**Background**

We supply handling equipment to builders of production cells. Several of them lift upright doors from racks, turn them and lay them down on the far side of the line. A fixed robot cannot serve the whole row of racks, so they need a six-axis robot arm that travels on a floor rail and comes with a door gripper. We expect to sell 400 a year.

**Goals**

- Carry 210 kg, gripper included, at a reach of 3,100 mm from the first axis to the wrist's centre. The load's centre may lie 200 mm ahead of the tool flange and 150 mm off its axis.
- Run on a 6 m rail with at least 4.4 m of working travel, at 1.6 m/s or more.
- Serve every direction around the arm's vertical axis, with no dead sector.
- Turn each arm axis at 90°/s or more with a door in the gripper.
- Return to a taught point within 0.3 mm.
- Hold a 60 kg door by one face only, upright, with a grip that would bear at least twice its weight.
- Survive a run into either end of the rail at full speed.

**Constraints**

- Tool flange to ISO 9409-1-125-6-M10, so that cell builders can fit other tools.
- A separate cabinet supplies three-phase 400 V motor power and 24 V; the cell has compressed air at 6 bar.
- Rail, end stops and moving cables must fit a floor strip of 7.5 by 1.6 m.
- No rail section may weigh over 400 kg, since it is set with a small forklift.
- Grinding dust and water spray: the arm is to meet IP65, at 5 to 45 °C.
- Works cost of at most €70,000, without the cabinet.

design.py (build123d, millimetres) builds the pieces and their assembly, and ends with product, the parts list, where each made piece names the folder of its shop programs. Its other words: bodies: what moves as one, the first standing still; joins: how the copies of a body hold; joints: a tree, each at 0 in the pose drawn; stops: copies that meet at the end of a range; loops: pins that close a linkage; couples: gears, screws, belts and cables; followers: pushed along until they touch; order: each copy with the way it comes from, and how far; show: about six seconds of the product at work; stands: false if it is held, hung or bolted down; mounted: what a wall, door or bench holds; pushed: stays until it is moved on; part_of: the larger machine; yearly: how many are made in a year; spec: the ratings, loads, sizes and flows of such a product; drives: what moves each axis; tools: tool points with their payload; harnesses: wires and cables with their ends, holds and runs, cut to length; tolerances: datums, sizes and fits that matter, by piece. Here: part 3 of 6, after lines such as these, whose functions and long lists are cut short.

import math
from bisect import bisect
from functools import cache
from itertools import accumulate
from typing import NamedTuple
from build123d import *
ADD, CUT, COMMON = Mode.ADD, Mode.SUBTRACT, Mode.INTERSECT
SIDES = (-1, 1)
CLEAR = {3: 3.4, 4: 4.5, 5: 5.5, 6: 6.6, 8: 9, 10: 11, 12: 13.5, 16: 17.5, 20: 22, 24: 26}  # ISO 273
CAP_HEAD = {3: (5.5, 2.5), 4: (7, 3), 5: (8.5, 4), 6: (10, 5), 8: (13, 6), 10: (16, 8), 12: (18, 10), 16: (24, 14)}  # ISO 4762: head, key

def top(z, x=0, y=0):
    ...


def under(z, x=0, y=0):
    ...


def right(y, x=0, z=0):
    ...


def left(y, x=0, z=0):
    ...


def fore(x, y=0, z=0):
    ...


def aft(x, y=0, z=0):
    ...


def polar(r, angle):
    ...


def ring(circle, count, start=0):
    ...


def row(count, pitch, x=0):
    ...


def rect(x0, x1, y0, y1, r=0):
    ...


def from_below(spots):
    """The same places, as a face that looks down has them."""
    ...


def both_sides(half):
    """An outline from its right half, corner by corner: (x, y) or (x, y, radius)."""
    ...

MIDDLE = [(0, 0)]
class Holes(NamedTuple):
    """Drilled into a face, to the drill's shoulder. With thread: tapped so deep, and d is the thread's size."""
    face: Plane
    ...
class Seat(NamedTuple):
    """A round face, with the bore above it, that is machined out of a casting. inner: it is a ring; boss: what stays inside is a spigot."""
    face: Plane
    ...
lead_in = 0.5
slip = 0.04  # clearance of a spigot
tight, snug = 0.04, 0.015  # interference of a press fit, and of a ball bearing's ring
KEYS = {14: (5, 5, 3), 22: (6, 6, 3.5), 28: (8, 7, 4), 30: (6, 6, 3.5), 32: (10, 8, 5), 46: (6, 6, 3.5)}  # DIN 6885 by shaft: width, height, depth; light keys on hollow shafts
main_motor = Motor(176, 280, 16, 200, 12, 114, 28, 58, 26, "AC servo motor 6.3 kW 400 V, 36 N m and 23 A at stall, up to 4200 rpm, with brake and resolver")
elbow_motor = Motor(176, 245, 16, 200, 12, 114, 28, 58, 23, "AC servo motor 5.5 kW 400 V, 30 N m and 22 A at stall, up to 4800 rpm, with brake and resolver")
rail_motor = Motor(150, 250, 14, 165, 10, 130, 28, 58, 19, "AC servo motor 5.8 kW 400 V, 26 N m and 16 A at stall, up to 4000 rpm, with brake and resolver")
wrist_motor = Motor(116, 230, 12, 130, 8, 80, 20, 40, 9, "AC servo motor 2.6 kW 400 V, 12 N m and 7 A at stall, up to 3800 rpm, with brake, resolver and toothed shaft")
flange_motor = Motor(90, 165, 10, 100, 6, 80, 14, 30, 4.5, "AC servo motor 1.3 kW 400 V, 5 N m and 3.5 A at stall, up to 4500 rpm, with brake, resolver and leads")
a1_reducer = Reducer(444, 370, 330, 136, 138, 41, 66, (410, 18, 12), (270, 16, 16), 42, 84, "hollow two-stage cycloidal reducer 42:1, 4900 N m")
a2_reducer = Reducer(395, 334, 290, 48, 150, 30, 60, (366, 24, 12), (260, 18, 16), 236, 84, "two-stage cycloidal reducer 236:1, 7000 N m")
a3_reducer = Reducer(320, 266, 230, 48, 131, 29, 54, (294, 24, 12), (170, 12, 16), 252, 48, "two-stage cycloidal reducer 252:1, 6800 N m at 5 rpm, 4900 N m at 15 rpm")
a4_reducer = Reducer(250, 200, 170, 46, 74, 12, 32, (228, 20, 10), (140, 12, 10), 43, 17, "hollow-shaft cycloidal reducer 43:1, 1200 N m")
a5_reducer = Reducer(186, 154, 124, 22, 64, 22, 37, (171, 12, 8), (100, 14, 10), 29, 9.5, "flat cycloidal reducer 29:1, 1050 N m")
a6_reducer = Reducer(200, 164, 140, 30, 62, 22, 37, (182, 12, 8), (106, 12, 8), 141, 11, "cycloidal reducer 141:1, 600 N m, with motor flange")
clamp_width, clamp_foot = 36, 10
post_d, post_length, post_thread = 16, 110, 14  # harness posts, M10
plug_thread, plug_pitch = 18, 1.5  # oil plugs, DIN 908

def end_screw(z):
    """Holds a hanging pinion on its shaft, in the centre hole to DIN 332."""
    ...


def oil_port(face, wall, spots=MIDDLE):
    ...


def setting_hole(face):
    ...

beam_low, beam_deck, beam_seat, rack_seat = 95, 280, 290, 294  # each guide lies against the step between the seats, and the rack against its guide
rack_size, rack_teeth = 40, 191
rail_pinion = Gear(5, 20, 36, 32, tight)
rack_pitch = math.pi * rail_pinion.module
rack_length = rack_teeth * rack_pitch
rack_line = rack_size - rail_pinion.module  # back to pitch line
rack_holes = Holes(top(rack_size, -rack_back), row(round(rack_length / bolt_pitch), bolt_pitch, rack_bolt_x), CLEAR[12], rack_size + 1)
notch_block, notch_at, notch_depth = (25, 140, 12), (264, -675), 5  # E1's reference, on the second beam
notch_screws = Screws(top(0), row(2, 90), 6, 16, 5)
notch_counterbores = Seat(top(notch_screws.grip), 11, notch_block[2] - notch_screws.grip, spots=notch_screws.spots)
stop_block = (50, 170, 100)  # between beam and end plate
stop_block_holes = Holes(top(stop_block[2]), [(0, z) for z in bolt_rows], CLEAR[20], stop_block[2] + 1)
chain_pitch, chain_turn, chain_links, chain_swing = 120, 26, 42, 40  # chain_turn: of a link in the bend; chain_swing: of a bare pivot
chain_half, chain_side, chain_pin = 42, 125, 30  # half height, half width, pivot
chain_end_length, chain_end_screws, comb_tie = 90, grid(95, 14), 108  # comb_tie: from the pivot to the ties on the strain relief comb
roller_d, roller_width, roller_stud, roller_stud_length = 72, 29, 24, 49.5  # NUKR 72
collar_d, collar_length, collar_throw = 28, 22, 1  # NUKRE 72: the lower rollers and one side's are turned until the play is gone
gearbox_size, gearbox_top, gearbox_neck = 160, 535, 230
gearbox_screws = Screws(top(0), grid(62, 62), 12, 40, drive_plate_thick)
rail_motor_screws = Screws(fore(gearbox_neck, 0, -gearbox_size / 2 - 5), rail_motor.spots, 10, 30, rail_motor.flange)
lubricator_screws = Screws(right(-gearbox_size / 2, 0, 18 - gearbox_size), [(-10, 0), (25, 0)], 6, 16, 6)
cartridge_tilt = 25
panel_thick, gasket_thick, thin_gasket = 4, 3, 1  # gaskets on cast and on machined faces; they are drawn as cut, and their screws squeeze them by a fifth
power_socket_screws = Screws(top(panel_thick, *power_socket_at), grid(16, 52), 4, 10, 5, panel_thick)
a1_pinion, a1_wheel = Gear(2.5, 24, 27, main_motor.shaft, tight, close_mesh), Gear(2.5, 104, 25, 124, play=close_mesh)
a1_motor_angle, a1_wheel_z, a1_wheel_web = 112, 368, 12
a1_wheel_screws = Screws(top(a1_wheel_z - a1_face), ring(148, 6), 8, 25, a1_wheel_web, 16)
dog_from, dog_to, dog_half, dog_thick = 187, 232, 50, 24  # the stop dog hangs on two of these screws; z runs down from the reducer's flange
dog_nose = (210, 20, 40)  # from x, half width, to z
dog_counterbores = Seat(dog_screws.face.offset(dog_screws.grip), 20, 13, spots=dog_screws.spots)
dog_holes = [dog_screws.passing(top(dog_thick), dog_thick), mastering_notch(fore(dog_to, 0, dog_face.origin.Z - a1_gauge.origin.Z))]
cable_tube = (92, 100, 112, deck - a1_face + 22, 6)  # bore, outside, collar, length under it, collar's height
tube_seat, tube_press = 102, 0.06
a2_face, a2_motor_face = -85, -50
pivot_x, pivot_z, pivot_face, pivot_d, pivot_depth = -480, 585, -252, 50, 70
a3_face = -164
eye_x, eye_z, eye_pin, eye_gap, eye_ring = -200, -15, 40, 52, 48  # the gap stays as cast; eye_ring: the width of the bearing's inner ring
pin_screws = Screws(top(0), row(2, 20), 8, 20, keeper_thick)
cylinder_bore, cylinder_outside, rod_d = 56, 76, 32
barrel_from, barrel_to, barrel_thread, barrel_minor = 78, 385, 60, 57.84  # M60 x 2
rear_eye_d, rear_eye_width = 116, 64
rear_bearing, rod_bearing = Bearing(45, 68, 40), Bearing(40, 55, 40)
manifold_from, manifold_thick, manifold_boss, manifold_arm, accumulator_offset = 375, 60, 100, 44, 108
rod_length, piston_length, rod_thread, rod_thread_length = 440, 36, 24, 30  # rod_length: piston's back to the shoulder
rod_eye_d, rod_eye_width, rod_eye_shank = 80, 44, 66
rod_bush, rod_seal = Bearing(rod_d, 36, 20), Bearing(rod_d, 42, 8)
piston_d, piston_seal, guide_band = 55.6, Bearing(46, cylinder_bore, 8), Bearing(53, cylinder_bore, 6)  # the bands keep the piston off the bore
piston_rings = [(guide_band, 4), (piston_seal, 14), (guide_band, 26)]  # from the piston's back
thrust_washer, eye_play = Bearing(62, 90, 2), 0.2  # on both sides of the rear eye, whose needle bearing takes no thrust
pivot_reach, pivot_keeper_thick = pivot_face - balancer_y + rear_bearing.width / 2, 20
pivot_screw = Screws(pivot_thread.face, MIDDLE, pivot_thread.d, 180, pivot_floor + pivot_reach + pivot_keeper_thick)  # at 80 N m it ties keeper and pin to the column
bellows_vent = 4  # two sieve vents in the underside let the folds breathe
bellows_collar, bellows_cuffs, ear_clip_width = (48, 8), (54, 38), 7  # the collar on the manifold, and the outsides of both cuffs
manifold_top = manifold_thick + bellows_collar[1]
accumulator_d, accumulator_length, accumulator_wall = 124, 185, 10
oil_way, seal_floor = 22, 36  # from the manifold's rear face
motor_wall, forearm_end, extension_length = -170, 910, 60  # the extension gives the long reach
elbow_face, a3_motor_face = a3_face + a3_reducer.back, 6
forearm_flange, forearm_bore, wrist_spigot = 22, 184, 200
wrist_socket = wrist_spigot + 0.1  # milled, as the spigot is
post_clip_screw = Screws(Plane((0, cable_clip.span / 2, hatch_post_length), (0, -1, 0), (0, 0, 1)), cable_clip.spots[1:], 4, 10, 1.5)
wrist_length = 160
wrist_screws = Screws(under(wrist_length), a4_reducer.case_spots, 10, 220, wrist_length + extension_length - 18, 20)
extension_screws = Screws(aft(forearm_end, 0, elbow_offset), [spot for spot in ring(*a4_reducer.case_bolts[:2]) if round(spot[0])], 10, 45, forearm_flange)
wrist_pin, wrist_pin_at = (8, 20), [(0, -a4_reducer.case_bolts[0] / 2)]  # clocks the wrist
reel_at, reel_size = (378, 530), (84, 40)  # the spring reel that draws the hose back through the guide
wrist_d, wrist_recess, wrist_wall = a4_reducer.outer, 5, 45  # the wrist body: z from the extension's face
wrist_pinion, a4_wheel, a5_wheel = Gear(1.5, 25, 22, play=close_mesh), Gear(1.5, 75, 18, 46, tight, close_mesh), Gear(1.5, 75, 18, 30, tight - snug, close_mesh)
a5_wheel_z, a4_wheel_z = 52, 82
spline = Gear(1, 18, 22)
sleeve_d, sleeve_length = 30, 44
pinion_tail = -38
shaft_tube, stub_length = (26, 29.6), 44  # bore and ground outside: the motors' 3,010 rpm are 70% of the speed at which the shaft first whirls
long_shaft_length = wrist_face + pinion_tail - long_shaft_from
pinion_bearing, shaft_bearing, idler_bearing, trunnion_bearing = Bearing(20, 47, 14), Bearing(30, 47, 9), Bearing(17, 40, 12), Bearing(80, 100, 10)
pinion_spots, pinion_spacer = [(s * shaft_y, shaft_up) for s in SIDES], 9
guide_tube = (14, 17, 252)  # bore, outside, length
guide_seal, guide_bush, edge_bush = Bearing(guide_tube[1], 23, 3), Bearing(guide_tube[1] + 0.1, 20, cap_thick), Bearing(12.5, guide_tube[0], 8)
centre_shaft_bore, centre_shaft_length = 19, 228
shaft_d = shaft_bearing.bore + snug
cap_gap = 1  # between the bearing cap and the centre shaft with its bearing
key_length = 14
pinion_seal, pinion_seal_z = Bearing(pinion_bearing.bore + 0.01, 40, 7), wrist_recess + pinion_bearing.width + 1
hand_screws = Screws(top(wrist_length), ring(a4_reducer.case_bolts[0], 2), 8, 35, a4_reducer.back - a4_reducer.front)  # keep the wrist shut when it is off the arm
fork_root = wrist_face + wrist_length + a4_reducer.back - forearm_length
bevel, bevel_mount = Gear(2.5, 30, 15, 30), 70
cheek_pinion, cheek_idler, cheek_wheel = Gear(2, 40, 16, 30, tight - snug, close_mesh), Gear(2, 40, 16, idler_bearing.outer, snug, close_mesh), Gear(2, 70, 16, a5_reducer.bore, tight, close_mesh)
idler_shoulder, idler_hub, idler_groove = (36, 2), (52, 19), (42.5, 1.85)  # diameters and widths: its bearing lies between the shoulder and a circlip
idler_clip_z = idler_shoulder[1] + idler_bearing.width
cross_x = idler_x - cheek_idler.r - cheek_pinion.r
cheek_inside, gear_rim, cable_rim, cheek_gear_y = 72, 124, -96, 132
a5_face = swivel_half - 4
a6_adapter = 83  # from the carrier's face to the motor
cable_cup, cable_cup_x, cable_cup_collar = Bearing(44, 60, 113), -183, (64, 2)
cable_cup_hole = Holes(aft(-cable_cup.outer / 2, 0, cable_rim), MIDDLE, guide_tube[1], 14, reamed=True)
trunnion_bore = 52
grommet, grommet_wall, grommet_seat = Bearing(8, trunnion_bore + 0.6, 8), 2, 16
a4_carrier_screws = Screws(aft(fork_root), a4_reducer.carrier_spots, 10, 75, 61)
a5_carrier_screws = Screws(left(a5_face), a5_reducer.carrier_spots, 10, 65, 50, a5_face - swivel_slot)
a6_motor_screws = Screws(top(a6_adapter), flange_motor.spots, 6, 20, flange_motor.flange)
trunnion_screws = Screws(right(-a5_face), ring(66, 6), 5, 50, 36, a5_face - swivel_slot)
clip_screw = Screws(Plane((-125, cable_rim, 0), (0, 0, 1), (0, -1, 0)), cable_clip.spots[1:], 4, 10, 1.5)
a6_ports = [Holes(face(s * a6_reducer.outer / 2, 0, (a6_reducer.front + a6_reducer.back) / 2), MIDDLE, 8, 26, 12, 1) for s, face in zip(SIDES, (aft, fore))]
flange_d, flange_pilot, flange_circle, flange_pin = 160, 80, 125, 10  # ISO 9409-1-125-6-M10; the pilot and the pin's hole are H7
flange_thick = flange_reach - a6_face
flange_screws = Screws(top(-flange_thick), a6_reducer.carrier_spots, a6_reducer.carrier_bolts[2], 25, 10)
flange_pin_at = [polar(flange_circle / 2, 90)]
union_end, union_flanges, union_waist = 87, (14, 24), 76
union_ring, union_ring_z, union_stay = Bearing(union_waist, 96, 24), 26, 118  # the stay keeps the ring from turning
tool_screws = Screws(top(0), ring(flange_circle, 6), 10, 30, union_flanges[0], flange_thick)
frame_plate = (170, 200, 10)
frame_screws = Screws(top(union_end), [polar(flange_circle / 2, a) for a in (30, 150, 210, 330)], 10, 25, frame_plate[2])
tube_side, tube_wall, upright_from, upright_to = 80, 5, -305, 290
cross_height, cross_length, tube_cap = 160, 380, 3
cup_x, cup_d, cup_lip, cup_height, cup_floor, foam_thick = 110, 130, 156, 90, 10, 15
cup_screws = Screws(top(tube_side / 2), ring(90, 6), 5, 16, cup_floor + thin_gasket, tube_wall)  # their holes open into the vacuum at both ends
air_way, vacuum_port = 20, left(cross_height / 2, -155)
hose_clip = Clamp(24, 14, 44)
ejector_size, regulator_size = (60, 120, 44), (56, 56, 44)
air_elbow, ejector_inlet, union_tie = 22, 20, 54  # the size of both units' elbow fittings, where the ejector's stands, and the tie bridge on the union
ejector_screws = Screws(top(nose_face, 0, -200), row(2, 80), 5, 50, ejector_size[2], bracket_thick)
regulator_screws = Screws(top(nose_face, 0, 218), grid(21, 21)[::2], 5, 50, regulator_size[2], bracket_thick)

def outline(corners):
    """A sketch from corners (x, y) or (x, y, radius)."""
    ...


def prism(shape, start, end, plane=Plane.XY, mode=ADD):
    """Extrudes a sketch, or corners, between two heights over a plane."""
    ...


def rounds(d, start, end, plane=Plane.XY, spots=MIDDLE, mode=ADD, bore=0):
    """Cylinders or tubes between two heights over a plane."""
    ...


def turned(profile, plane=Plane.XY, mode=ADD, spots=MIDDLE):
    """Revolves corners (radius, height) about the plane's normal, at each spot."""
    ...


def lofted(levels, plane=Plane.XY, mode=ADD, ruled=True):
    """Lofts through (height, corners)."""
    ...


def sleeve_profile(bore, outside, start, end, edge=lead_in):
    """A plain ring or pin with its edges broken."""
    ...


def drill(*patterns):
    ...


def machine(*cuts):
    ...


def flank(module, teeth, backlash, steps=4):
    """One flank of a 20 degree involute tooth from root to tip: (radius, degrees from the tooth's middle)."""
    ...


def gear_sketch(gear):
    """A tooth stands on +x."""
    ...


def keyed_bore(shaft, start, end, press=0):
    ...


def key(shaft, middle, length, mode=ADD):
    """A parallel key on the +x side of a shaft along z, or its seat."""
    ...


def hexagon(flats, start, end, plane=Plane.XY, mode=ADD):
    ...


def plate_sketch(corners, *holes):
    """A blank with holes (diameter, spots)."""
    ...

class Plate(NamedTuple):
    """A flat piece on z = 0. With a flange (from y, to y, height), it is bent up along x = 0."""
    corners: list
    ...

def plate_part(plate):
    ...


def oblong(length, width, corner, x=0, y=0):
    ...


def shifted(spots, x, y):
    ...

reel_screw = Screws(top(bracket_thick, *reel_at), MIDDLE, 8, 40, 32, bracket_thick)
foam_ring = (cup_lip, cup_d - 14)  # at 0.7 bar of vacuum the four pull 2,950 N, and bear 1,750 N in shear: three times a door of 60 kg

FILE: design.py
@cache
def make_rack():
    m, slope = rail_pinion.module, math.tan(math.radians(20))
    gap = [(rack_line + h, s * (rack_pitch / 4 + h * slope)) for h, s in ((-1.25 * m, -1), (1.1 * m, -1), (1.1 * m, 1), (-1.25 * m, 1))]
    with BuildPart() as rack:
        with BuildSketch():
            Rectangle(rack_size, rack_length, align=(Align.MIN, Align.CENTER))
            with Locations(*row(rack_teeth + 1, rack_pitch)):
                Polygon(*gap, align=None, mode=CUT)
        extrude(amount=rack_size)
        drill(rack_holes)
    return rack.part

@cache
def make_stop_block():
    wide, high, long = stop_block
    with BuildPart() as block:
        prism(rect(-wide / 2, wide / 2, beam_low, beam_low + high), 0, long)
        drill(stop_block_holes)
    return block.part


@cache
def make_notch_block():
    wide, long, high = notch_block
    with BuildPart() as block:
        prism(oblong(wide, long, 0), 0, high)
        prism([(0, high - notch_depth), (notch_depth, high), (-notch_depth, high)], -wide, wide, Plane.YZ, CUT)
        machine(notch_counterbores)
        drill(notch_screws.passing(top(high), high))
    return block.part


@cache
def make_stop_dog():
    start, half, end = dog_nose
    with BuildPart() as dog:
        prism(rect(dog_from, dog_to, -dog_half, dog_half), 0, dog_thick)
        prism(rect(start, dog_to, -half, half), dog_thick, end)
        machine(dog_counterbores)
        drill(*dog_holes)
    return dog.part


@cache
def make_connecting_shaft():
    with BuildPart() as shaft:
        rounds(shaft_tube[1], 0, long_shaft_length - 2 * stub_length, bore=shaft_tube[0])
    return shaft.part


@cache
def make_guide_tube():
    with BuildPart() as tube:
        rounds(guide_tube[1] - slip, 0, guide_tube[2], bore=guide_tube[0])
    return tube.part


@cache
def make_upright():
    with BuildPart() as tube:
        prism(oblong(tube_side, tube_side, 2 * tube_wall), -upright_to, -upright_from, Plane.XZ)
        prism(oblong(tube_side - 2 * tube_wall, tube_side - 2 * tube_wall, tube_wall), -upright_to, -upright_from, Plane.XZ, CUT)
    return tube.part


# The welded frame is the vacuum's manifold.
cross_tube_holes = [cup_screws._replace(spots=[p for s in SIDES for p in shifted(cup_screws.spots, s * cup_x, 0)]).tapped,
                    Holes(cup_screws.face, both_sides([(cup_x, 0)]), air_way, tube_wall + 1), Holes(right(-cross_height / 2), MIDDLE, air_way, tube_wall + 1), oil_port(vacuum_port, tube_wall)]
frame_flange = Plate(oblong(*frame_plate[:2], 20), frame_plate[2], [(CLEAR[10], frame_screws.spots)])
tube_end = Plate(oblong(cross_height - 4, tube_side - 4, 8), tube_cap)


@cache
def make_cross_tube():
    with BuildPart() as tube:
        prism(oblong(cross_height, tube_side, 2 * tube_wall), -cross_length / 2, cross_length / 2, Plane.YZ)
        prism(oblong(cross_height - 2 * tube_wall, tube_side - 2 * tube_wall, tube_wall), -cross_length / 2, cross_length / 2, Plane.YZ, CUT)
        drill(*cross_tube_holes)
    return tube.part


@cache
def make_frame_flange():
    return plate_part(frame_flange)


@cache
def make_tube_end():
    return plate_part(tube_end)


# ---------------------------------------------------------------- turned pieces: profiles are (radius, z)


def stepped(start, *steps, bore=0, edge=lead_in):
    """A shaft from z = start through steps (diameter, up to z), its ends chamfered."""
    points, z = [], start
    for d, end in steps:
        points += [(d / 2, z), (d / 2, end)]
        z = end
    (r0, _), (r1, _), r = points[0], points[-1], bore / 2
    inside = [(r + edge, z), (r, z - edge), (r, start + edge), (r + edge, start)] if bore else [(0, z), (0, start)]
    return [(r0 - edge, start), (r0, start + edge), *points[1:-1], (r1, z - edge), (r1 - edge, z), *inside]


def gear_blank(gear):
    r = (gear.bore - gear.press) / 2
    return [(gear.tip, 0), (gear.tip, gear.width), (r + lead_in, gear.width), (r, gear.width - lead_in), (r, lead_in), (r + lead_in, 0)]


def pinion_profile(wheel_z):
    seat, first = pinion_seal.bore, wheel_z - 2
    shaft = stepped(pinion_tail, (2 * spline.tip, pinion_tail + spline.width), (15.4, -1), (seat, wrist_recess - 1.3), (19, wrist_recess), (seat, wrist_wall - 3), (26, first),
                    (2 * wrist_pinion.tip, first + wrist_pinion.width))
    return [*shaft[:-4], (wrist_pinion.tip, first + wrist_pinion.width), *shaft[-2:]]


eye_pin_length = 130
bevel_front = 27  # from the cones' tip
cable_tube_profile = stepped(-cable_tube[3], (cable_tube[1], -28), (tube_seat + tube_press, 0), (cable_tube[2], cable_tube[4]), bore=cable_tube[0], edge=1.5)  # pressed in with sealant
cable_cup_profile = [(0, -cable_cup.width), *stepped(-cable_cup.width, (cable_cup.outer - slip, -cable_cup_collar[1]), (cable_cup_collar[0], 0))[:-2],
                     (cable_cup.bore / 2 + 4, 0), (cable_cup.bore / 2, -6), (cable_cup.bore / 2, 4 - cable_cup.width), (0, 4 - cable_cup.width)]
a1_wheel_profile = [(a1_wheel.tip, 0), (a1_wheel.tip, a1_wheel.width), (112, a1_wheel.width), (112, a1_wheel_web), (a1_wheel.bore / 2, a1_wheel_web),
                    (a1_wheel.bore / 2, lead_in), (a1_wheel.bore / 2 + lead_in, 0)]
washer_back = (rear_eye_width - rear_bearing.width) / 2 + eye_play + thrust_washer.width  # from the bearing's side
bearing_stop = pivot_reach - rear_bearing.width
pivot_pin_profile = stepped(2 - pivot_depth, (pivot_d + 0.06, 0), (thrust_washer.outer - 2, bearing_stop - washer_back), (thrust_washer.bore - 0.2, bearing_stop - 4), (52, bearing_stop),
                            (rear_bearing.bore + 0.01, pivot_reach), edge=1)
pivot_keeper_profile = stepped(0, (52, 4), (thrust_washer.bore - 0.2, washer_back), (thrust_washer.outer, pivot_keeper_thick))
pivot_pin_hole, pivot_keeper_hole = pivot_screw.passing(top(pivot_reach), pivot_reach + pivot_depth), pivot_screw.passing(top(pivot_keeper_thick), pivot_keeper_thick)
eye_pin_profile = stepped(-eye_pin_length, (eye_pin - 0.01, 0), edge=1)
rod_profile = stepped(-rod_length, *(step for size, z in piston_rings for step in ((piston_d, z - rod_length), (size.bore, z + size.width - rod_length))),
                      (piston_d, piston_length - rod_length), (rod_d - 0.05, 0), (rod_thread - 3, 4), (rod_thread, rod_thread_length), edge=1.5)
barrel_profile = [(cylinder_outside / 2 - 1, barrel_from), (cylinder_outside / 2, barrel_from + 1), (cylinder_outside / 2, barrel_to - 1), (cylinder_outside / 2 - 1, barrel_to),
                  (cylinder_bore / 2, barrel_to), (cylinder_bore / 2, barrel_from + 31), (barrel_minor / 2, barrel_from + 28), (barrel_minor / 2, barrel_from + 22),
                  (barrel_thread / 2, barrel_from + 22), (barrel_thread / 2, barrel_from)]
guide_seal_floor = cap_gap + guide_seal.width + 1
centre_shaft_profile = [*stepped(cap_gap, (shaft_d, centre_shaft_length), bore=centre_shaft_bore)[:-2], (centre_shaft_bore / 2, guide_seal_floor), (guide_seal.outer / 2, guide_seal_floor),
                        (guide_seal.outer / 2, cap_gap + lead_in), (guide_seal.outer / 2 + lead_in, cap_gap)]
centre_shaft_keys = (a5_wheel_z + a5_wheel.width / 2 - wrist_recess, centre_shaft_length - 14)
cross_shaft_profile = stepped(bevel_front, (shaft_d, bevel_mount + shaft_bearing.width), (35, gear_rim - shaft_bearing.width),
                              (shaft_d, cheek_gear_y + cheek_pinion.width))
cross_shaft_keys = (bevel_front + 14, cheek_gear_y + 6)
idler_pin_profile = stepped(-26, (idler_bearing.bore + tight, 0), (23, 10), (idler_bearing.bore + 0.01, 22), (16.2, 23.1), (idler_bearing.bore, 25.5))
idler_seat = cheek_idler.bore - cheek_idler.press
idler_bore = [(idler_shoulder[0], 0, idler_shoulder[1]), (idler_seat, idler_shoulder[1], idler_clip_z), (idler_groove[0], idler_clip_z, idler_clip_z + idler_groove[1]),
              (idler_seat, idler_clip_z + idler_groove[1], idler_hub[1] - lead_in)]
idler_profile = [(cheek_idler.tip, 0), (cheek_idler.tip, cheek_idler.width), (idler_hub[0] / 2, cheek_idler.width), (idler_hub[0] / 2, idler_hub[1]), (idler_seat / 2 + lead_in, idler_hub[1]),
                 *((d / 2, z) for d, low, high in idler_bore[::-1] for z in (high, low))]
spacer_sleeve_profile = sleeve_profile(pinion_seal.outer, pinion_bearing.outer - 0.1, 0, pinion_spacer, 0.3)
trunnion_profile = stepped(0, (trunnion_bearing.bore + snug, -cable_rim - a5_face), (86, trunnion_screws.grip), bore=trunnion_bore)
shaft_stub_profile = stepped(0, (2 * spline.tip, spline.width), (15.4, stub_length - 3), (shaft_tube[1], stub_length), (shaft_tube[0] - 0.05, stub_length + 20))
coupling_profile = sleeve_profile(18.1, sleeve_d, 0, sleeve_length)
coupling_teeth = [polar(r, 360 * k / spline.teeth + a) for k in range(spline.teeth) for r, a in ((9.05, -5), (9.6, -3.7), (10.15, -1.6), (10.15, 1.6), (9.6, 3.7), (9.05, 5))]
coupling_set_screw = Holes(fore(sleeve_d / 2, 0, 11), MIDDLE, 5, 10, 8)
extension_profile = [*stepped(-extension_length, (wrist_d, 0), (wrist_spigot - slip, wrist_recess - 1), bore=forearm_bore)[:-2], (forearm_bore / 2, wrist_recess - extension_length),
                     (wrist_socket / 2, wrist_recess - extension_length), (wrist_socket / 2, lead_in - extension_length), (wrist_socket / 2 + lead_in, -extension_length)]
extension_counterbores = Seat(wrist_screws.face.offset(wrist_screws.grip), 17, wrist_length + extension_length - wrist_screws.grip, spots=wrist_screws.spots)
extension_holes = [wrist_screws.passing(top(0), extension_length), extension_screws._replace(face=under(-extension_length)).tapped, Holes(top(0), wrist_pin_at, wrist_pin[0], 12, reamed=True),
                   Holes(under(-extension_length), from_below(wrist_pin_at), wrist_pin[0], 13, reamed=True)]
tool_flange_profile = [(flange_d / 2 - 1, 0), (flange_d / 2, -1), (flange_d / 2, -flange_thick - 3), (flange_d / 2 - 1, -flange_thick - 4), (a6_reducer.carrier / 2 + lead_in, -flange_thick - 4),
                       (a6_reducer.carrier / 2, -flange_thick - 3.5), (a6_reducer.carrier / 2, -flange_thick), (0, -flange_thick), (0, -8), (flange_pilot / 2, -8),
                       (flange_pilot / 2, -lead_in), (flange_pilot / 2 + lead_in, 0)]
flange_counterbores = Seat(top(flange_screws.grip - flange_thick), 15, flange_thick - flange_screws.grip, spots=flange_screws.spots)
tool_flange_holes = [flange_screws.passing(top(0), flange_thick), tool_screws.tapped, Holes(top(0), flange_pin_at, flange_pin, 13, reamed=True), setting_hole(right(-flange_d / 2, 0, -flange_thick / 2))]
suction_cup_profile = [(air_way / 2 + 3, 0), (cup_d / 2 - 1, 0), (cup_d / 2, 1), (cup_d / 2, cup_height - 30), (cup_lip / 2, cup_height - 12), (cup_lip / 2, cup_height),
                       (foam_ring[1] / 2, cup_height), (foam_ring[1] / 2, cup_floor), (air_way / 2 + 3, cup_floor)]


def eye_profile(ball, neck, tail):
    """A ball about the origin whose neck runs along +z into the tail's points."""
    with BuildSketch() as sketch:
        Circle(ball / 2)
        Rectangle(ball, ball, align=(Align.MAX, Align.CENTER), mode=CUT)
        add(outline([(0, 0), (neck / 2, 0), *tail, (0, tail[-1][1])]))
    return sketch.sketch


rear_eye_tail = [(36, barrel_from), (barrel_thread / 2 - 1.5, barrel_from), (barrel_thread / 2 - 1.5, barrel_from + 4), (barrel_thread / 2, barrel_from + 4),
                 (barrel_thread / 2, barrel_from + 18.5), (barrel_thread / 2 - 1.5, barrel_from + 20)]
rod_eye_tail = [(20, rod_eye_shank)]
# The rear eye's bearing is pressed against a shoulder; the rod's eye lies between the cheeks of its lug.
rear_eye_seats = [Seat(left(-rear_bearing.width / 2), rear_bearing.outer - tight, (rear_eye_width + rear_bearing.width) / 2), Seat(left(-rear_eye_width / 2 - 1), 64, 13)]
rod_eye_seats = [Seat(left(-rod_eye_width / 2 - 1), rod_bearing.outer - tight, rod_eye_width + 1)]
rod_eye_hole = Holes(top(rod_eye_shank), MIDDLE, rod_thread, 50, 45, 2)
barrel_vent = Holes(fore(cylinder_outside / 2, 0, barrel_from + 25), MIDDLE, 5, 13, 11)  # it opens behind the lead-in, where the seal does not touch
# Set screws lock the threads of both eyes.
barrel_lock, rod_lock = (Holes(fore(r, 0, z), MIDDLE, 5, 12, 10) for r, z in ((cylinder_outside / 2, barrel_from + 11), (rod_eye_tail[0][0], rod_eye_shank - 14)))
manifold_reach = accumulator_offset + 30
manifold_cuts = [Seat(under(10), cylinder_outside + 0.2, 10), Seat(under(seal_floor - rod_seal.width), 52, 18), Seat(under(seal_floor), rod_seal.outer, rod_seal.width, lead=rod_seal.width),
                 Seat(under(seal_floor + 14), rod_d + 0.2, 14),  # this land backs the seal
                 Seat(top(manifold_top - rod_bush.width), rod_bush.outer, rod_bush.width, lead=rod_bush.width)]
gauge_port = right(-manifold_arm / 2, -76, oil_way)
manifold_ends = [face(s * manifold_reach, 0, oil_way) for s, face in zip(SIDES, (aft, fore))]
manifold_holes = [Holes(under(0), both_sides([(accumulator_offset, 0)]), plug_thread, 28, 15, plug_pitch), Holes(gauge_port, MIDDLE, 12, 22, 14, 1.5),
                  *(Holes(face, MIDDLE, 12, manifold_reach - 20, 15, 1.5) for face in manifold_ends)]


def turned_part(profile, *holes):
    with BuildPart() as part:
        turned(profile)
        drill(*holes)
    return part.part


def keyed_gear(gear):
    with BuildPart() as part:
        prism(gear_sketch(gear), 0, gear.width)
        turned([(0, 0), (0, gear.width), *gear_blank(gear)[2:]], mode=CUT)
        if gear.bore in KEYS:
            keyed_bore(gear.bore, 0, gear.width, gear.press)
    return part.part


def cut_teeth(gear, start):
    with BuildSketch() as gaps:
        Circle(gear.tip + 1)
        add(gear_sketch(gear), mode=CUT)
    prism(gaps.sketch, start, start + gear.width, mode=CUT)


def pinion_shaft(wheel_z):
    with BuildPart() as shaft:
        turned(pinion_profile(wheel_z))
        cut_teeth(wrist_pinion, wheel_z - 2)
        cut_teeth(spline, pinion_tail)
    return shaft.part


def keyed_shaft(profile, keys):
    with BuildPart() as shaft:
        turned(profile)
        for middle in keys:
            key(shaft_bearing.bore, middle, key_length, CUT)
    return shaft.part


def ball_eye(ball, neck, tail, width, seats, *holes):
    with BuildPart() as eye:
        revolve(Plane.XZ * eye_profile(ball, neck, tail), Axis.Z)
        Box(2 * ball, width, 4 * ball, mode=COMMON)
        machine(*seats)
        drill(*holes)
    return eye.part


def manifold_sketch():
    with BuildSketch() as sketch:
        Circle(manifold_boss / 2)
        RectangleRounded(2 * manifold_reach, manifold_arm, 8)
        fillet([v for v in sketch.vertices() if abs(v.X) < manifold_boss / 2 - 1], 20)
    return sketch.sketch


@cache
def make_manifold():
    with BuildPart() as manifold:
        prism(manifold_sketch(), 0, manifold_thick)
        rounds(bellows_collar[0], manifold_thick, manifold_top)
        machine(*manifold_cuts)
        drill(*manifold_holes)
    return manifold.part


@cache
def make_a1_wheel():
    with BuildPart() as wheel:
        prism(gear_sketch(a1_wheel), 0, a1_wheel.width)
        turned([(0, 0), (0, a1_wheel.width), *a1_wheel_profile[2:]], mode=CUT)
        drill(a1_wheel_screws.passing(top(a1_wheel_web), a1_wheel_web))
    return wheel.part


@cache
def make_rail_pinion():
    return keyed_gear(rail_pinion)


@cache
def make_a1_pinion():
    return keyed_gear(a1_pinion)


@cache
def make_a4_wheel():
    return keyed_gear(a4_wheel)


@cache
def make_a5_wheel():
    return keyed_gear(a5_wheel)


@cache
def make_cheek_pinion():
    return keyed_gear(cheek_pinion)


@cache
def make_cheek_idler():
    with BuildPart() as idler:
        turned(idler_profile)
        cut_teeth(cheek_idler, 0)
    return idler.part


@cache
def make_cheek_wheel():
    return keyed_gear(cheek_wheel)


@cache
def make_a4_pinion():
    return pinion_shaft(a4_wheel_z)


@cache
def make_a5_pinion():
    return pinion_shaft(a5_wheel_z)


@cache
def make_shaft_stub():
    with BuildPart() as stub:
        turned(shaft_stub_profile)
        cut_teeth(spline, 0)
    return stub.part


@cache
def make_centre_shaft():
    return keyed_shaft(centre_shaft_profile, centre_shaft_keys)


@cache
def make_cross_shaft():
    return keyed_shaft(cross_shaft_profile, cross_shaft_keys)


@cache
def make_cable_tube():
    return turned_part(cable_tube_profile)


@cache
def make_pivot_pin():
    return turned_part(pivot_pin_profile, pivot_pin_hole)


@cache
def make_pivot_keeper():
    return turned_part(pivot_keeper_profile, pivot_keeper_hole)


@cache
def make_cable_cup():
    return turned_part(cable_cup_profile, cable_cup_hole)


@cache
def make_eye_pin():
    return turned_part(eye_pin_profile, pin_screws.tapped)


@cache
def make_piston_rod():
    return turned_part(rod_profile)


@cache
def make_barrel():
    return turned_part(barrel_profile, barrel_vent, barrel_lock)


@cache
def make_rear_eye():
    return ball_eye(rear_eye_d, 72, rear_eye_tail, rear_eye_width, rear_eye_seats)


@cache
def make_rod_eye():
    return ball_eye(rod_eye_d, 40, rod_eye_tail, rod_eye_width, rod_eye_seats, rod_eye_hole, rod_lock)


@cache
def make_idler_pin():
    return turned_part(idler_pin_profile)


@cache
def make_spacer_sleeve():
    return turned_part(spacer_sleeve_profile)


@cache
def make_trunnion():
    return turned_part(trunnion_profile, trunnion_screws.passing(top(trunnion_screws.grip), trunnion_screws.grip))


@cache
def make_arm_extension():
    with BuildPart() as extension:
        turned(extension_profile)
        machine(extension_counterbores)
        drill(*extension_holes)
    return extension.part


@cache
def make_suction_cup():
    return turned_part(suction_cup_profile, cup_screws.passing(under(0), cup_floor))


@cache
def make_coupling():
    with BuildPart() as coupling:
        turned(coupling_profile)
        prism(coupling_teeth, 0, sleeve_length, mode=CUT)
        drill(coupling_set_screw)
    return coupling.part


@cache
def make_tool_flange():
    with BuildPart() as flange:
        turned(tool_flange_profile)
        machine(flange_counterbores)
        drill(*tool_flange_holes)
    return flange.part


# ---------------------------------------------------------------- bought units, to their sizes

running = 0.03  # a side, between the parts of a unit


def motor_ring(m):
    """Bore and cord of the O-ring in the flange of a motor that closes an oil room or the forearm."""
    return {main_motor: (120, 3), elbow_motor: (120, 3), wrist_motor: (82, 2), flange_motor: (82, 2)}.get(m)


def carrier_ring(r):
    """The same in a reducer's carrier: inside blind screws, and outside those whose heads stand in the oil."""
    return {a3_reducer: (120, 3), a4_reducer: (155, 2), a5_reducer: (115, 2)}.get(r, (200, 3))


def face_groove(bore, cord):
    """In the face z = 0; the ring grips its inner wall, and is squeezed by a fifth."""
    rounds(bore + 2.8 * cord, 0, 0.8 * cord, mode=CUT, bore=bore + 0.2)


def motor_sockets(m):
    """Mouths of the power and the resolver socket, which look to the rear."""
    return [(x, m.side / 2 + 22, m.length - 62) for x in (-22, 24)]


def rotor_profile(m, gap):
    """Journals, magnet stack, brake disc and resolver rotor."""
    r, stack, end = m.shaft / 2 + 2 + gap, 0.24 * m.side + 20 * gap, m.length
    return [(0, -3), (r, -3), (r, 26 - gap), (stack, 26 - gap), (stack, end - 72 + gap), (r, end - 72 + gap), (r, end - 60 - 8 * gap), (stack + 6, end - 60 - 8 * gap),
            (stack + 6, end - 54 + 8 * gap), (r, end - 54 + 8 * gap), (r, end - 36), (r + 6 + 8 * gap, end - 36 - 8 * gap), (r + 6 + 8 * gap, end - 22 + 8 * gap), (0, end - 22 + 8 * gap)]


@cache
def make_motor(m):
    head = CAP_HEAD[m.screw][0]
    with BuildPart() as motor:
        with BuildSketch():
            Rectangle(m.side, m.side)
            Circle(m.circle / 2 + 0.8 * head, mode=COMMON)
        extrude(amount=m.length - 18)
        rounds(m.pilot - slip, -3, 0)
        for turn in range(45, 360, 90):  # the corners are relieved for the screws
            prism(rect(m.circle / 2 - head / 2 - 3, m.side, -m.side / 3, m.side / 3), m.flange, m.length, Plane.XY.rotated((0, 0, turn)), CUT)
        with BuildSketch(top(m.flange + 16)):  # the stator stands back from its end shields
            Rectangle(m.side + 2, m.side + 2)
            Rectangle(m.side - 6, m.side - 6, mode=CUT)
        extrude(amount=m.length - m.flange - 106, mode=CUT)
        turned([(0, -18), (0.38 * m.side, -18), (0.36 * m.side, -4, 5), (12, -4), (12, 0), (0, 0)], top(m.length))
        for spot in ring(0.86 * m.side, 4, 45):  # the heads of its tie screws
            rounds(0.05 * m.side, -18, -13, top(m.length, *spot))
            hexagon(0.025 * m.side, -16, -13, top(m.length, *spot), CUT)
        turned(rotor_profile(m, running), mode=CUT)
        rounds(CLEAR[m.screw], 0, m.flange, spots=m.spots, mode=CUT)
        if motor_ring(m):
            face_groove(*motor_ring(m))
        if m is not flange_motor:
            for (x, y, z), d in zip(motor_sockets(m), (26, 20)):
                prism(oblong(d + 2, 26, 3, x, y - 13), z - 32, z - 8)
                rounds(d, z - 34, z, spots=[(x, y)])
    return motor.part


@cache
def make_rotor(m):
    with BuildPart() as rotor:
        turned(rotor_profile(m, 0))
        if m is wrist_motor:
            prism(gear_sketch(spline), -m.reach, -3)
        else:
            rounds(m.shaft, -m.reach, -3)
            key(m.shaft, -0.6 * m.reach, 0.7 * m.reach)
        if m is main_motor:
            drill(end_screw(-m.reach).tapped)
    return rotor.part


def disc_zone(r):
    """Where the two lobed discs lie in a two-stage reducer."""
    return round(0.38 * r.length), round(0.72 * r.length)


def crank_circle(r):
    return (r.bore + r.carrier) / 2 - 12


def carrier_posts(r, gap):
    with BuildSketch() as posts:
        with PolarLocations(crank_circle(r) / 2, 3, 60):
            RectangleRounded((r.carrier - r.bore) / 2 - 46 + 2 * gap, 0.2 * r.carrier + 2 * gap, 14)
    return posts.sketch


def o_ring_seat(r):
    """How far along the reducer its O-ring lies."""
    return r.front - 7 if r is a5_reducer else r.back + 9


def case_holes(r):
    if r is a4_reducer:
        return wrist_screws._replace(face=top(r.back)).tapped
    return Holes(top(r.back), r.case_spots, CLEAR[r.case_bolts[2]], r.back - r.front)


def carrier_threads(r):
    return Holes(under(0), r.carrier_spots, r.carrier_bolts[2], 29, 28)


def case_outside(r, start):
    groove = o_ring_seat(r)
    turned(stepped(start, (r.body - slip, r.front), (r.outer, r.back), (r.body - slip, r.length), edge=1))
    rounds(r.body + 1, groove - 2, groove + 2, mode=CUT, bore=r.body - 4.8)
    drill(case_holes(r))


@cache
def make_pin_ring(r):
    (low, high), rc = disc_zone(r), r.carrier / 2
    with BuildPart() as case:
        case_outside(r, 14)
        turned([(0, 0), (rc + 8, 0), (rc + 8, low), (rc - 2, low), (rc - 2, high), (rc + 8, high), (rc + 8, r.length), (0, r.length)], mode=CUT)
        if r is a2_reducer:  # its end plate lets the oil through
            prism(plate_sketch(oblong(r.body - 12, r.body - 12, r.body / 2 - 7), (50, ring(200, 6))), r.length, r.length + 3)
    return case.part


@cache
def make_carrier(r):
    low, high = disc_zone(r)
    with BuildPart() as carrier:
        turned(stepped(0, (r.carrier - slip, low - 16), (r.carrier - 10, high + 16), (r.carrier - slip, high + 22), bore=r.bore, edge=1))
        rounds(r.carrier, low, high, mode=CUT)
        prism(carrier_posts(r, 0), low, high)
        rounds(26, low - 12, r.length, spots=ring(crank_circle(r), 3), mode=CUT)
        if r is a1_reducer:
            rounds(r.bore + 12 + 2 * running, 14 - running, 24 + running, mode=CUT)
        face_groove(*carrier_ring(r))
        drill(carrier_threads(r))
    return carrier.part


@cache
def make_main_bearing(r):
    with BuildPart() as bearing:
        rounds(r.carrier + 16 - 2 * running, running, 16, bore=r.carrier - 10)
        rounds(r.carrier - 3, 0, 1, mode=CUT)  # the inner ring stands back from the discs
    return bearing.part


@cache
def make_cycloid_disc(r):
    low, high = disc_zone(r)
    with BuildPart() as disc:
        with BuildSketch():
            Circle(r.carrier / 2 - 4)
            Circle(r.bore / 2 + 2, mode=CUT)
            add(carrier_posts(r, 3), mode=CUT)
            with PolarLocations(crank_circle(r) / 2, 3):
                Circle(20, mode=CUT)
        extrude(amount=(high - low) / 2 - 1.5)
    return disc.part


throw = 1.5  # of the crankshafts


@cache
def make_crankshaft(r):
    low, high = disc_zone(r)
    with BuildPart() as crank:
        rounds(26, low - 12, r.length - 1)
        rounds(40, low, (low + high) / 2, spots=[(-throw, 0)])
        rounds(40, (low + high) / 2, high, spots=[(throw, 0)])
        rounds(crank_circle(r) - r.bore + 3, high + 24, r.length - 1)
    return crank.part


@cache
def make_a1_input():
    z = a1_wheel_screws.face.origin.Z
    with BuildPart() as sleeve:
        turned(stepped(14, (a1_reducer.bore + 12, 24), (a1_reducer.bore - 2 * running, 46), (a1_reducer.bore - 4, z - 16), (170, z), (a1_wheel.bore - slip, z + 10), bore=cable_tube[1] + 4))
        drill(a1_wheel_screws.tapped)
    return sleeve.part


@cache
def make_a2_input():
    z = a2_face - a2_motor_face
    with BuildPart() as gear:
        turned(stepped(z + 5, (44, z + 70), (30, a2_reducer.length - 20), (44, a2_reducer.length - 1)))
        keyed_bore(main_motor.shaft, z, z + main_motor.reach, tight)
    return gear.part


@cache
def make_a3_input():
    z = a3_motor_face - a3_face
    with BuildPart() as gear:
        turned(stepped(z - 64, (44, z - 5)))
        keyed_bore(elbow_motor.shaft, z - elbow_motor.reach, z, tight)
    return gear.part


def roller_track(r, gap):
    """The wrist reducers' carrier with its crossed-roller track."""
    rc, z = r.carrier / 2 - slip / 2 + gap, (r.front + r.back) / 2
    return [(0, 0), (rc, 0), (rc, z - 8), (rc + 8, z), (rc, z + 8), (rc, r.length + 10 * gap), (0, r.length + 10 * gap)]


def eccentric(r, gap):
    """The wrist reducers' input shaft, where it runs in the carrier."""
    return stepped(14 - gap, (r.bore + 6 + 2 * gap, 24 - gap), (r.bore + 16 + 2 * gap, 44 + gap), (r.bore + 6 + 2 * gap, r.length + 1))


@cache
def make_wrist_case(r):
    with BuildPart() as case:
        case_outside(r, 8)
        if r is a6_reducer:
            rounds(r.body - 10, r.length - 1, r.length + 3)
            rounds(116, r.length, a6_adapter)
            rounds(flange_motor.pilot, r.length, a6_adapter, mode=CUT)
            drill(a6_motor_screws.tapped, *a6_ports)
        if r is a4_reducer:
            drill(hand_screws.passing(top(r.back), hand_screws.grip))
        turned(roller_track(r, running), mode=CUT)
    return case.part


flange_threads = flange_screws._replace(face=under(0)).tapped


@cache
def make_wrist_carrier(r):
    with BuildPart() as carrier:
        turned(roller_track(r, 0))
        turned(eccentric(r, running), mode=CUT)
        if r is a6_reducer:
            drill(flange_threads)
        else:
            rounds(CLEAR[10], 0, r.length, spots=r.carrier_spots, mode=CUT)
            rounds(18, (a4_carrier_screws if r is a4_reducer else a5_carrier_screws).grip, r.length, spots=r.carrier_spots, mode=CUT)
            face_groove(*carrier_ring(r))
        if r is a4_reducer:
            rounds(42, 0, 20, mode=CUT)
            rounds(shaft_bearing.outer - snug, 0, fork_root - cross_x + bevel_mount + shaft_bearing.width, mode=CUT)
    return carrier.part


@cache
def make_a4_input():
    end = wrist_length + a4_reducer.back - a4_wheel_z
    with BuildPart() as shaft:
        turned(eccentric(a4_reducer, 0))
        turned(stepped(a4_reducer.length - 2, (a4_reducer.bore + 5, end - a4_wheel.width), (a4_reducer.bore, end + 1)))
        key(a4_reducer.bore, end - a4_wheel.width / 2, key_length)
        rounds(34, 0, end + 1, mode=CUT)
    return shaft.part


@cache
def make_a5_input():
    start = cheek_gear_y - a5_face
    with BuildPart() as shaft:
        turned(eccentric(a5_reducer, 0))
        turned(stepped(a5_reducer.length - 2, (a5_reducer.bore + 5, start), (a5_reducer.bore, start + cheek_wheel.width + 1)))
        key(a5_reducer.bore, start + cheek_wheel.width / 2, key_length)
    return shaft.part


@cache
def make_a6_input():
    with BuildPart() as shaft:
        turned(eccentric(a6_reducer, 0))
        rounds(a6_reducer.bore, a6_reducer.length - 2, a6_adapter - 4)
        keyed_bore(flange_motor.shaft, a6_adapter - flange_motor.reach, a6_adapter)
    return shaft.part


@cache
def make_bevel_gear():
    """Mitre gear: the cones' tip at the origin, the hub toward +z, a tooth on +x."""
    cone, m, k = bevel.r * math.sqrt(2), bevel.module, math.sqrt(0.5)
    small = 1 - bevel.width / cone
    side = flank(m, bevel.teeth / k, 2 * bevel.backlash)
    half = [polar(r, 180 * k / bevel.teeth - a) for r, a in side]
    half.append((half[-1][0] + 1, half[-1][1]))
    gap = [(x - cone, s * y) for s in SIDES for x, y in half[::s]]
    with BuildPart() as cutter:
        lofted([(cone * f, [(x * f, y * f) for x, y in gap]) for f in (0.9 * small, 1.08)], Plane((0, 0, 0), (k, 0, -k), (k, 0, k)))
    tip, root = (bevel.r + k * m, bevel.r - k * m), (bevel.r - 2 * k * m, bevel.r + 2 * k * m)
    with BuildPart() as gear:
        turned([(0, root[1] * small), (root[0] * small, root[1] * small), (tip[0] * small, tip[1] * small), tip, (28, 47), (20, 47), (20, bevel_mount - 1),
                (17.5, bevel_mount - 1), (17.5, bevel_mount), (0, bevel_mount)])
        add([cutter.part.rotate(Axis.Z, 360 * (i + 0.5) / bevel.teeth) for i in range(bevel.teeth)], mode=CUT)
        keyed_bore(bevel.bore, 0, bevel_mount)
    return gear.part


@cache
def make_bearing_ring(b, inner):
    split_at, ridge = b.bore / 2 + 0.16 * (b.outer - b.bore) + (0 if inner else running), b in (pinion_bearing, shaft_bearing, trunnion_bearing)
    proud = (eye_ring - b.width) / 2 if inner and b == rod_bearing else 0  # this inner ring is shimmed between the lugs
    track = [(split_at, -proud), *[(split_at, 0.3 * b.width), (split_at + 1.5, 0.5 * b.width), (split_at, 0.7 * b.width)] * ridge, (split_at, b.width + proud)]
    edge = (b.bore if inner else b.outer) / 2
    return turned_part([(edge, -proud), *track, (edge, b.width + proud)])


@cache
def make_ring(bore, outer, width):
    """Washers and bushes."""
    with BuildPart() as part:
        rounds(outer, 0, width, bore=bore)
    return part.part


@cache
def make_flanged_bush(size, flange):
    """The flange lies under z = 0, and the mouth is rounded."""
    r, big = size.bore / 2, size.outer / 2
    return turned_part([(r, -2, 1.5), (flange / 2, -2, 0.5), (flange / 2, 0), (big, 0), (big, size.width), (r, size.width)])


@cache
def make_circlip(groove, thick):
    lugs = [polar(groove / 2 + 2, -90 + s * 20) for s in SIDES]
    with BuildPart() as clip:
        with BuildSketch():
            with Locations((0, 0.5)):
                Circle(groove / 2 + 2)
            with Locations(*lugs):
                Circle(2.2)
                Circle(0.9, mode=CUT)
            Circle(groove / 2, mode=CUT)
            Rectangle(3.6, groove, align=(Align.CENTER, Align.MAX), mode=CUT)
        extrude(amount=thick)
    return clip.part


@cache
def make_bore_circlip(groove, thick):
    lugs = [polar(groove / 2 - 3.3, -90 + s * 20) for s in SIDES]
    with BuildPart() as clip:
        with BuildSketch():
            Circle(groove / 2)
            with Locations((0, -0.8)):
                Circle(groove / 2 - 3.1, mode=CUT)
            with Locations(*lugs):
                Circle(2.5)
                Circle(1.25, mode=CUT)
            Rectangle(8, groove, align=(Align.CENTER, Align.MAX), mode=CUT)
        extrude(amount=thick)
    return clip.part


@cache
def make_lip_seal(bore, outer, width):
    r, big = bore / 2, outer / 2
    if width < 5:
        return turned_part([(big, 0), (big, width), (big - 1, width), (big - 1, 1), (r + 1.2, 1), (r + 0.8, width), (r, width), (r, width - 1), (r + 0.5, 0)])
    return turned_part([(big, 0), (big, width), (big - 1.5, width), (big - 1.5, 2), (r + 2.5, 2), (r + 2, width - 1), (r, width - 1), (r, width - 4), (r + 1, 0)])


@cache
def make_o_ring(bore, cord):
    with BuildPart() as part:
        Torus((bore + cord) / 2, cord / 2)
    return part.part


pinion_low = rack_seat + 3 - gearbox_top


def gearbox_shaft(gap):
    return stepped(pinion_low, (rail_pinion.bore + 2 * gap, pinion_low + rail_pinion.width), (44 + 2 * gap, -130 - gap), (110 + 2 * gap, -105 + gap), (44 + 2 * gap, -30 + gap))


def gearbox_input(gap):
    return stepped(-gearbox_neck + 30 - gap, (39 + 2 * gap, -100 - gap), (70 + 2 * gap, -80 + gap), (48 + 2 * gap, -5 + 200 * gap))


gearbox_threads = [gearbox_screws.tapped, rail_motor_screws.tapped, lubricator_screws.tapped]

@cache
def make_gearbox():
    with BuildPart() as box:
        prism(oblong(gearbox_size, gearbox_size, 10), -gearbox_size, 0)
        rounds(104, -gearbox_size - 34, -gearbox_size)
        turned([(0, 70 - gearbox_neck), (74, 70 - gearbox_neck), (74, -85, 4), (56, -75), (56, -28), (0, -28)], rail_motor_screws.face)
        prism(oblong(rail_motor.side, rail_motor.side, 16), -30, 0, rail_motor_screws.face)
        rounds(rail_motor.pilot, -4, 0, rail_motor_screws.face, mode=CUT)
        turned(gearbox_shaft(running), mode=CUT)
        turned(gearbox_input(running), rail_motor_screws.face, CUT)
        drill(*gearbox_threads)
    return box.part


@cache
def make_gearbox_output():
    with BuildPart() as shaft:
        turned(gearbox_shaft(0))
        key(rail_pinion.bore, pinion_low + rail_pinion.width / 2, 30)
        drill(end_screw(pinion_low).tapped)
    return shaft.part


@cache
def make_gearbox_input():
    with BuildPart() as shaft:
        turned(gearbox_input(0))
        keyed_bore(rail_motor.shaft, -rail_motor.reach, 0)
    return shaft.part


cartridge_port = Plane(Pos(78, -125, -172) * Rot(0, cartridge_tilt, 0))
cartridge_thread = Holes(cartridge_port, MIDDLE, 12, 14, 12, 1.5)


@cache
def make_lubricator():
    """Holder with the felt wheel that runs on the pinion; about the gearbox's origin."""
    wheel = -rail_pinion.tip - 32.3
    with BuildPart() as holder:
        prism(oblong(60, 64, 5, 8, -162), gearbox_size / 2, gearbox_size / 2 + 6, Plane.XZ)
        prism([(-22, -240, 4), (96, -240, 4), (96, -192, 4), (45, -168, 4), (-22, -168, 4)], 120, 160, Plane.XZ)
        prism(rect(-22, 96, -125, -62, 6), -202, -192)
        rounds(28, -22, 0, cartridge_port)
        turned(stepped(pinion_low + 2, (64, pinion_low + 34), (12, -200)), spots=[(0, wheel)])
        drill(cartridge_thread, lubricator_screws.passing(lubricator_screws.face.offset(6), 6))
    return holder.part


@cache
def make_grease_cartridge():
    return turned_part([(0, -10), (6, -10), (6, 0), (11, 0), (11, 22), (27, 42, 6), (27, 85), (30, 85), (30, 100), (28, 100), (28, 170, 6), (0, 170)])


@cache
def make_roller_stud():
    return turned_part(stepped(-roller_stud_length, (roller_stud, 0), (44, 4), (34, roller_width - 2), (44, roller_width + 1.5)))


@cache
def make_eccentric_stud():
    with BuildPart() as stud:
        add(make_roller_stud())
        rounds(collar_d, -collar_length, 0, spots=[(collar_throw, 0)])
    return stud.part


@cache
def make_roller():
    r, w = roller_d / 2, roller_width + 1
    return turned_part([(22.1, 1), (r - 1, 1), (r, 2), (r, w - 1), (r - 1, w), (22.1, w), (22.1, w - 3.05), (17 + running, w - 3.05), (17 + running, 4.05), (22.1, 4.05)])


def chain_cheeks(outer, inner):
    """The side plates of an energy chain. outer: from y, to y, the y of its eye; inner: the same, for its pin."""
    for span, x0, x1, other in ((outer, chain_side - 7, chain_side, inner), (inner, chain_side - 14, chain_side - 7, outer)):
        with BuildSketch() as cheek:
            add(outline(rect(span[0], span[1], -chain_half, chain_half)))
            for y in span[2:]:
                with Locations((y, 0)):
                    Circle(chain_half)
            for y in other[2:]:
                with Locations((y, 0)):
                    Circle(chain_half + 0.5, mode=CUT)
        for a, b in ((x0, x1), (-x1, -x0)):
            prism(cheek.sketch, a, b, Plane.YZ)
    for y in outer[2:]:
        rounds(chain_pin + 0.4, -chain_side, chain_side, fore(0, y), mode=CUT)
        rounds(2 * chain_half + 1, 6.7 - chain_side, chain_side - 6.7, fore(0, y), mode=CUT)
    for y in inner[2:]:
        for a in (chain_side - 8, -chain_side):
            rounds(chain_pin, a, a + 8, fore(0, y))


@cache
def make_chain_link():
    with BuildPart() as link:
        chain_cheeks((0, chain_pitch - 22, 0), (22, chain_pitch, chain_pitch))
        for z in (-chain_half + 6, chain_half - 8):
            prism(oblong(2 * chain_side - 20, 24, 0, 0, chain_pitch / 2), z, z + 8)
    return link.part


@cache
def make_chain_end(pins):
    plain, pivot = (-chain_end_length, -22), (-chain_end_length, 0, 0)
    with BuildPart() as end:
        chain_cheeks(*((plain, pivot) if pins else (pivot, plain)))
        prism(plate_sketch(oblong(2 * chain_side - 20, 48, 0, 0, -64), (CLEAR[6], shifted(chain_end_screws, 0, -62))), -chain_half, 5 - chain_half)
        for _, x in row(5, 36):
            prism(rect(x - 8, x + 8, -comb_tie - 16, -70, 3), 4 - chain_half, 10 - chain_half)
    return end.part


@cache
def make_hose_clamp(c):
    with BuildPart() as clamp:
        prism(plate_sketch(oblong(c.span + 22, clamp_width, 6), (CLEAR[8], c.spots)), 0, clamp_foot)
        prism(oblong(0.7 * c.bore, clamp_width - 8, 3), 0, c.height)
        r, half = c.bore / 2, clamp_width / 2
        turned([(0, -half), (r + 8, -half, 3), (r + 8, -5), (r + 9.5, -5), (r + 9.5, 5), (r + 8, 5), (r + 8, half, 3), (0, half)], right(0, 0, c.height))
        prism(oblong(16, 18, 3, 0, c.height + r + 11), -8, 8, Plane.XZ)
        turned([(0, -half), (r + 3, -half), (r, 5 - half), (r, half - 5), (r + 3, half), (0, half)], right(0, 0, c.height), CUT)
    return clamp.part


@cache
def make_hose_reel():
    d, wide = reel_size
    with BuildPart() as reel:
        turned([(4.5, 0), (d / 2, 0, 6), (d / 2, wide, 12), (8, wide), (8, reel_screw.grip), (4.5, reel_screw.grip)])
        turned([(0, 0), (11, 0), (7, d / 2 + 8, 2), (0, d / 2 + 8)], fore(0, 12 - d / 2, wide / 2))  # the cord's mouth
    return reel.part


@cache
def make_cable_clip(c, screw):
    half, thick = screw + 1, clip_screw.grip
    with BuildPart() as clip:
        prism(plate_sketch(rect(-1, c.span / 2 + 6, -half, half), (CLEAR[screw], c.spots[1:])), 0, thick)
        rounds(c.bore + 2.6, -half, half, right(0, 0, c.height))
        rounds(c.bore + 0.1, -half, half, right(0, 0, c.height), mode=CUT)
    return clip.part


@cache
def make_harness_post(length=post_length, for_clip=False):
    with BuildPart() as post:
        turned(stepped(-post_thread, (10, 0), (post_d, length)))
        hexagon(19, 0, 10)
        if for_clip:
            drill(post_clip_screw.tapped)
    return post.part


@cache
def make_buffer(d, height, thread, length):
    return turned_part([(0, -length), (thread / 2, -length), (thread / 2, 0), (d / 2, 0), (d / 2, height, 3), (0, height)])


@cache
def make_plug(d):
    with BuildPart() as plug:
        turned(stepped(-12, (d, 0), (d + 5, 4)))
        hexagon(8 if d > 12 else 6, -3.5, 4, mode=CUT)
    return plug.part


@cache
def make_grommet():
    """A membrane with a sleeve round the leads and a skirt in the bore."""
    with BuildPart() as part:
        rounds(grommet.outer, 0, grommet.width, bore=grommet.bore)
        rounds(grommet.outer - 2 * grommet_wall, grommet_wall, grommet.width, mode=CUT, bore=grommet.bore + 2 * grommet_wall)
    return part.part


@cache
def make_taper_plug(d):
    with BuildPart() as plug:
        turned(stepped(-8, (d, 0)))
        hexagon(d / 2, -4, 0, mode=CUT)
    return plug.part


@cache
def make_screw_in(thread, length, flats, height, reach=0):
    """A small unit with a threaded tail, a hexagon and a round cap: breather, coupling or burst disc; with a pin, a gauge cartridge."""
    with BuildPart() as unit:
        turned(stepped(-length, (thread, 0), (flats - 1, height)))
        hexagon(flats, 0, flats / 2 - 1)
        if reach:
            turned([(0, -reach), (2.5, 2.5 - reach), (2.5, 0), (0, 0)])
    return unit.part


@cache
def make_accumulator():
    r, inside = accumulator_d / 2, accumulator_d / 2 - accumulator_wall
    with BuildPart() as vessel:
        turned([(4, -12), (9, -12), (9, 0), (17, 0), (17, 18), (r, 24, r - 18), (r, accumulator_length - 14, r - 16), (13, accumulator_length - 10), (13, accumulator_length), (0, accumulator_length),
                (0, accumulator_length - 22), (inside, accumulator_length - 24, inside - 14), (inside, 34, inside - 16), (4, 30)])
    return vessel.part


@cache
def make_gauge():
    return turned_part([(0, -11), (6, -11), (6, 0), (9, 0), (9, 14), (31.5, 14, 3), (31.5, 42), (28, 42), (28, 40), (0, 40)])


@cache
def make_bellows(length):
    """Eleven folds, 420 long when pulled flat; the full stroke draws them out to 316."""
    (wide, narrow), seat = (d / 2 for d in bellows_cuffs), bellows_collar[0] / 2 - 0.2
    folds = [(42 if k % 2 else 24, 11 + (length - 22) * k / 22) for k in range(23)]
    with BuildPart() as bellows:
        turned([(wide, 0), (wide, 10), *folds, (narrow, length - 8), (narrow, length), (16.2, length), (16.2, length - 9), *((r - 5, z) for r, z in folds[::-1]), (seat, 8.5), (seat, 0)])
        for r, z in (folds[1], folds[5]):
            rounds(bellows_vent, wide, r + 1, fore(0, 0, z), mode=CUT)
    return bellows.part


@cache
def make_ear_clip(d):
    """Drawn shut, a little into the rubber."""
    with BuildPart() as clip:
        rounds(d + 1.2, 0, ear_clip_width)
        prism(oblong(8, 7, 1.5, d / 2), 0, ear_clip_width)
        rounds(d - 0.4, 0, ear_clip_width, mode=CUT)
    return clip.part


@cache
def make_power_socket():
    with BuildPart() as socket:
        prism(plate_sketch(oblong(44, 116, 4), (CLEAR[4], power_socket_screws.spots)), 0, 5)
        prism(oblong(42, 92, 4), 5, 28)
        prism(oblong(34, 84, 2), -14, 0)
    return socket.part


@cache
def make_bulkhead(bore):
    """Round panel socket or air union."""
    with BuildPart() as part:
        rounds(20, -panel_thick - 14, 18)
        hexagon(25, 0, 5)
        if bore:
            rounds(bore, -30, 30, mode=CUT)
    return part.part


@cache
def make_vacuum_fitting():
    with BuildPart() as fitting:
        turned([(0, -9), (plug_thread / 2, -9), (plug_thread / 2, 0), (11.5, 0), (11.5, 26, 3), (0, 26)])
        hexagon(24, 0, 6)
        rounds(13, -9, 26, mode=CUT)
        prism(oblong(16, 1.5, 0), 20, 26)  # the strainer's bar
    return fitting.part


@cache
def make_ejector():
    wide, long, high = ejector_size
    with BuildPart() as ejector:
        prism(plate_sketch(oblong(wide, long, 5), (CLEAR[5], ejector_screws.spots)), 0, high)
        turned(stepped(0, (16, 4), (26, 30), edge=2), right(-long / 2, 0, high / 2))  # silencer
        rounds(air_elbow - 4, 0, air_elbow, fore(wide / 2, ejector_inlet, high / 2))
        for s in SIDES:  # the valves for sucking and for blowing off
            prism(oblong(18, 46, 2, s * 19, 30), high, high + 15)
        prism(oblong(40, 28, 3, 0, -14), high, high + 10)  # pressure switch
        prism(oblong(30, 14, 1, 0, -11), high + 9, high + 10, mode=CUT)
    return ejector.part


@cache
def make_regulator():
    wide, long, high = regulator_size
    with BuildPart() as unit:
        prism(plate_sketch(oblong(wide, long, 6), (CLEAR[5], regulator_screws.spots)), 0, high)
        turned(stepped(0, (26, 8), (36, 32), edge=3), left(long / 2, 0, high / 2))  # knob
        turned([(0, 0), (20, 0), (20, 48, 12), (5, 48), (5, 56), (0, 56)], right(-long / 2, 0, high / 2))  # bowl and drain
        turned([(0, 0), (18, 0), (18, 14), (16, 14), (16, 12), (0, 12)], top(high))  # gauge
        rounds(air_elbow - 4, 0, air_elbow, fore(wide / 2, 0, high / 2))
    return unit.part


@cache
def make_vacuum_gauge():
    with BuildPart() as gauge:
        turned([(0, -6), (2.5, -6), (2.5, 0), (20, 0, 2), (20, 28), (18, 28), (18, 26), (0, 26)])
        hexagon(14, 15, 26, left(0, 0, hose_clip.height))
    return gauge.part


@cache
def make_union_shaft():
    rear, front = union_flanges
    with BuildPart() as shaft:
        turned(stepped(-6, (flange_pilot - slip, 0), (flange_d, rear), (union_waist + 12, union_ring_z - 0.5), (union_waist - 2 * running, union_ring_z + union_ring.width + 0.5),
                       (union_waist + 12, union_end - front), (flange_d, union_end), bore=30))
        rounds(18, union_end - front, union_end, spots=tool_screws.spots, mode=CUT)
        rounds(CLEAR[10], 0, rear, spots=tool_screws.spots, mode=CUT)
        with BuildSketch():
            with Locations(*flange_pin_at):
                SlotOverall(flange_pin + 2, flange_pin + slip / 2, rotation=90)
        extrude(amount=rear, mode=CUT)
        rounds(frame_screws.d, -front, 0, frame_screws.face, frame_screws.spots, CUT)
    return shaft.part
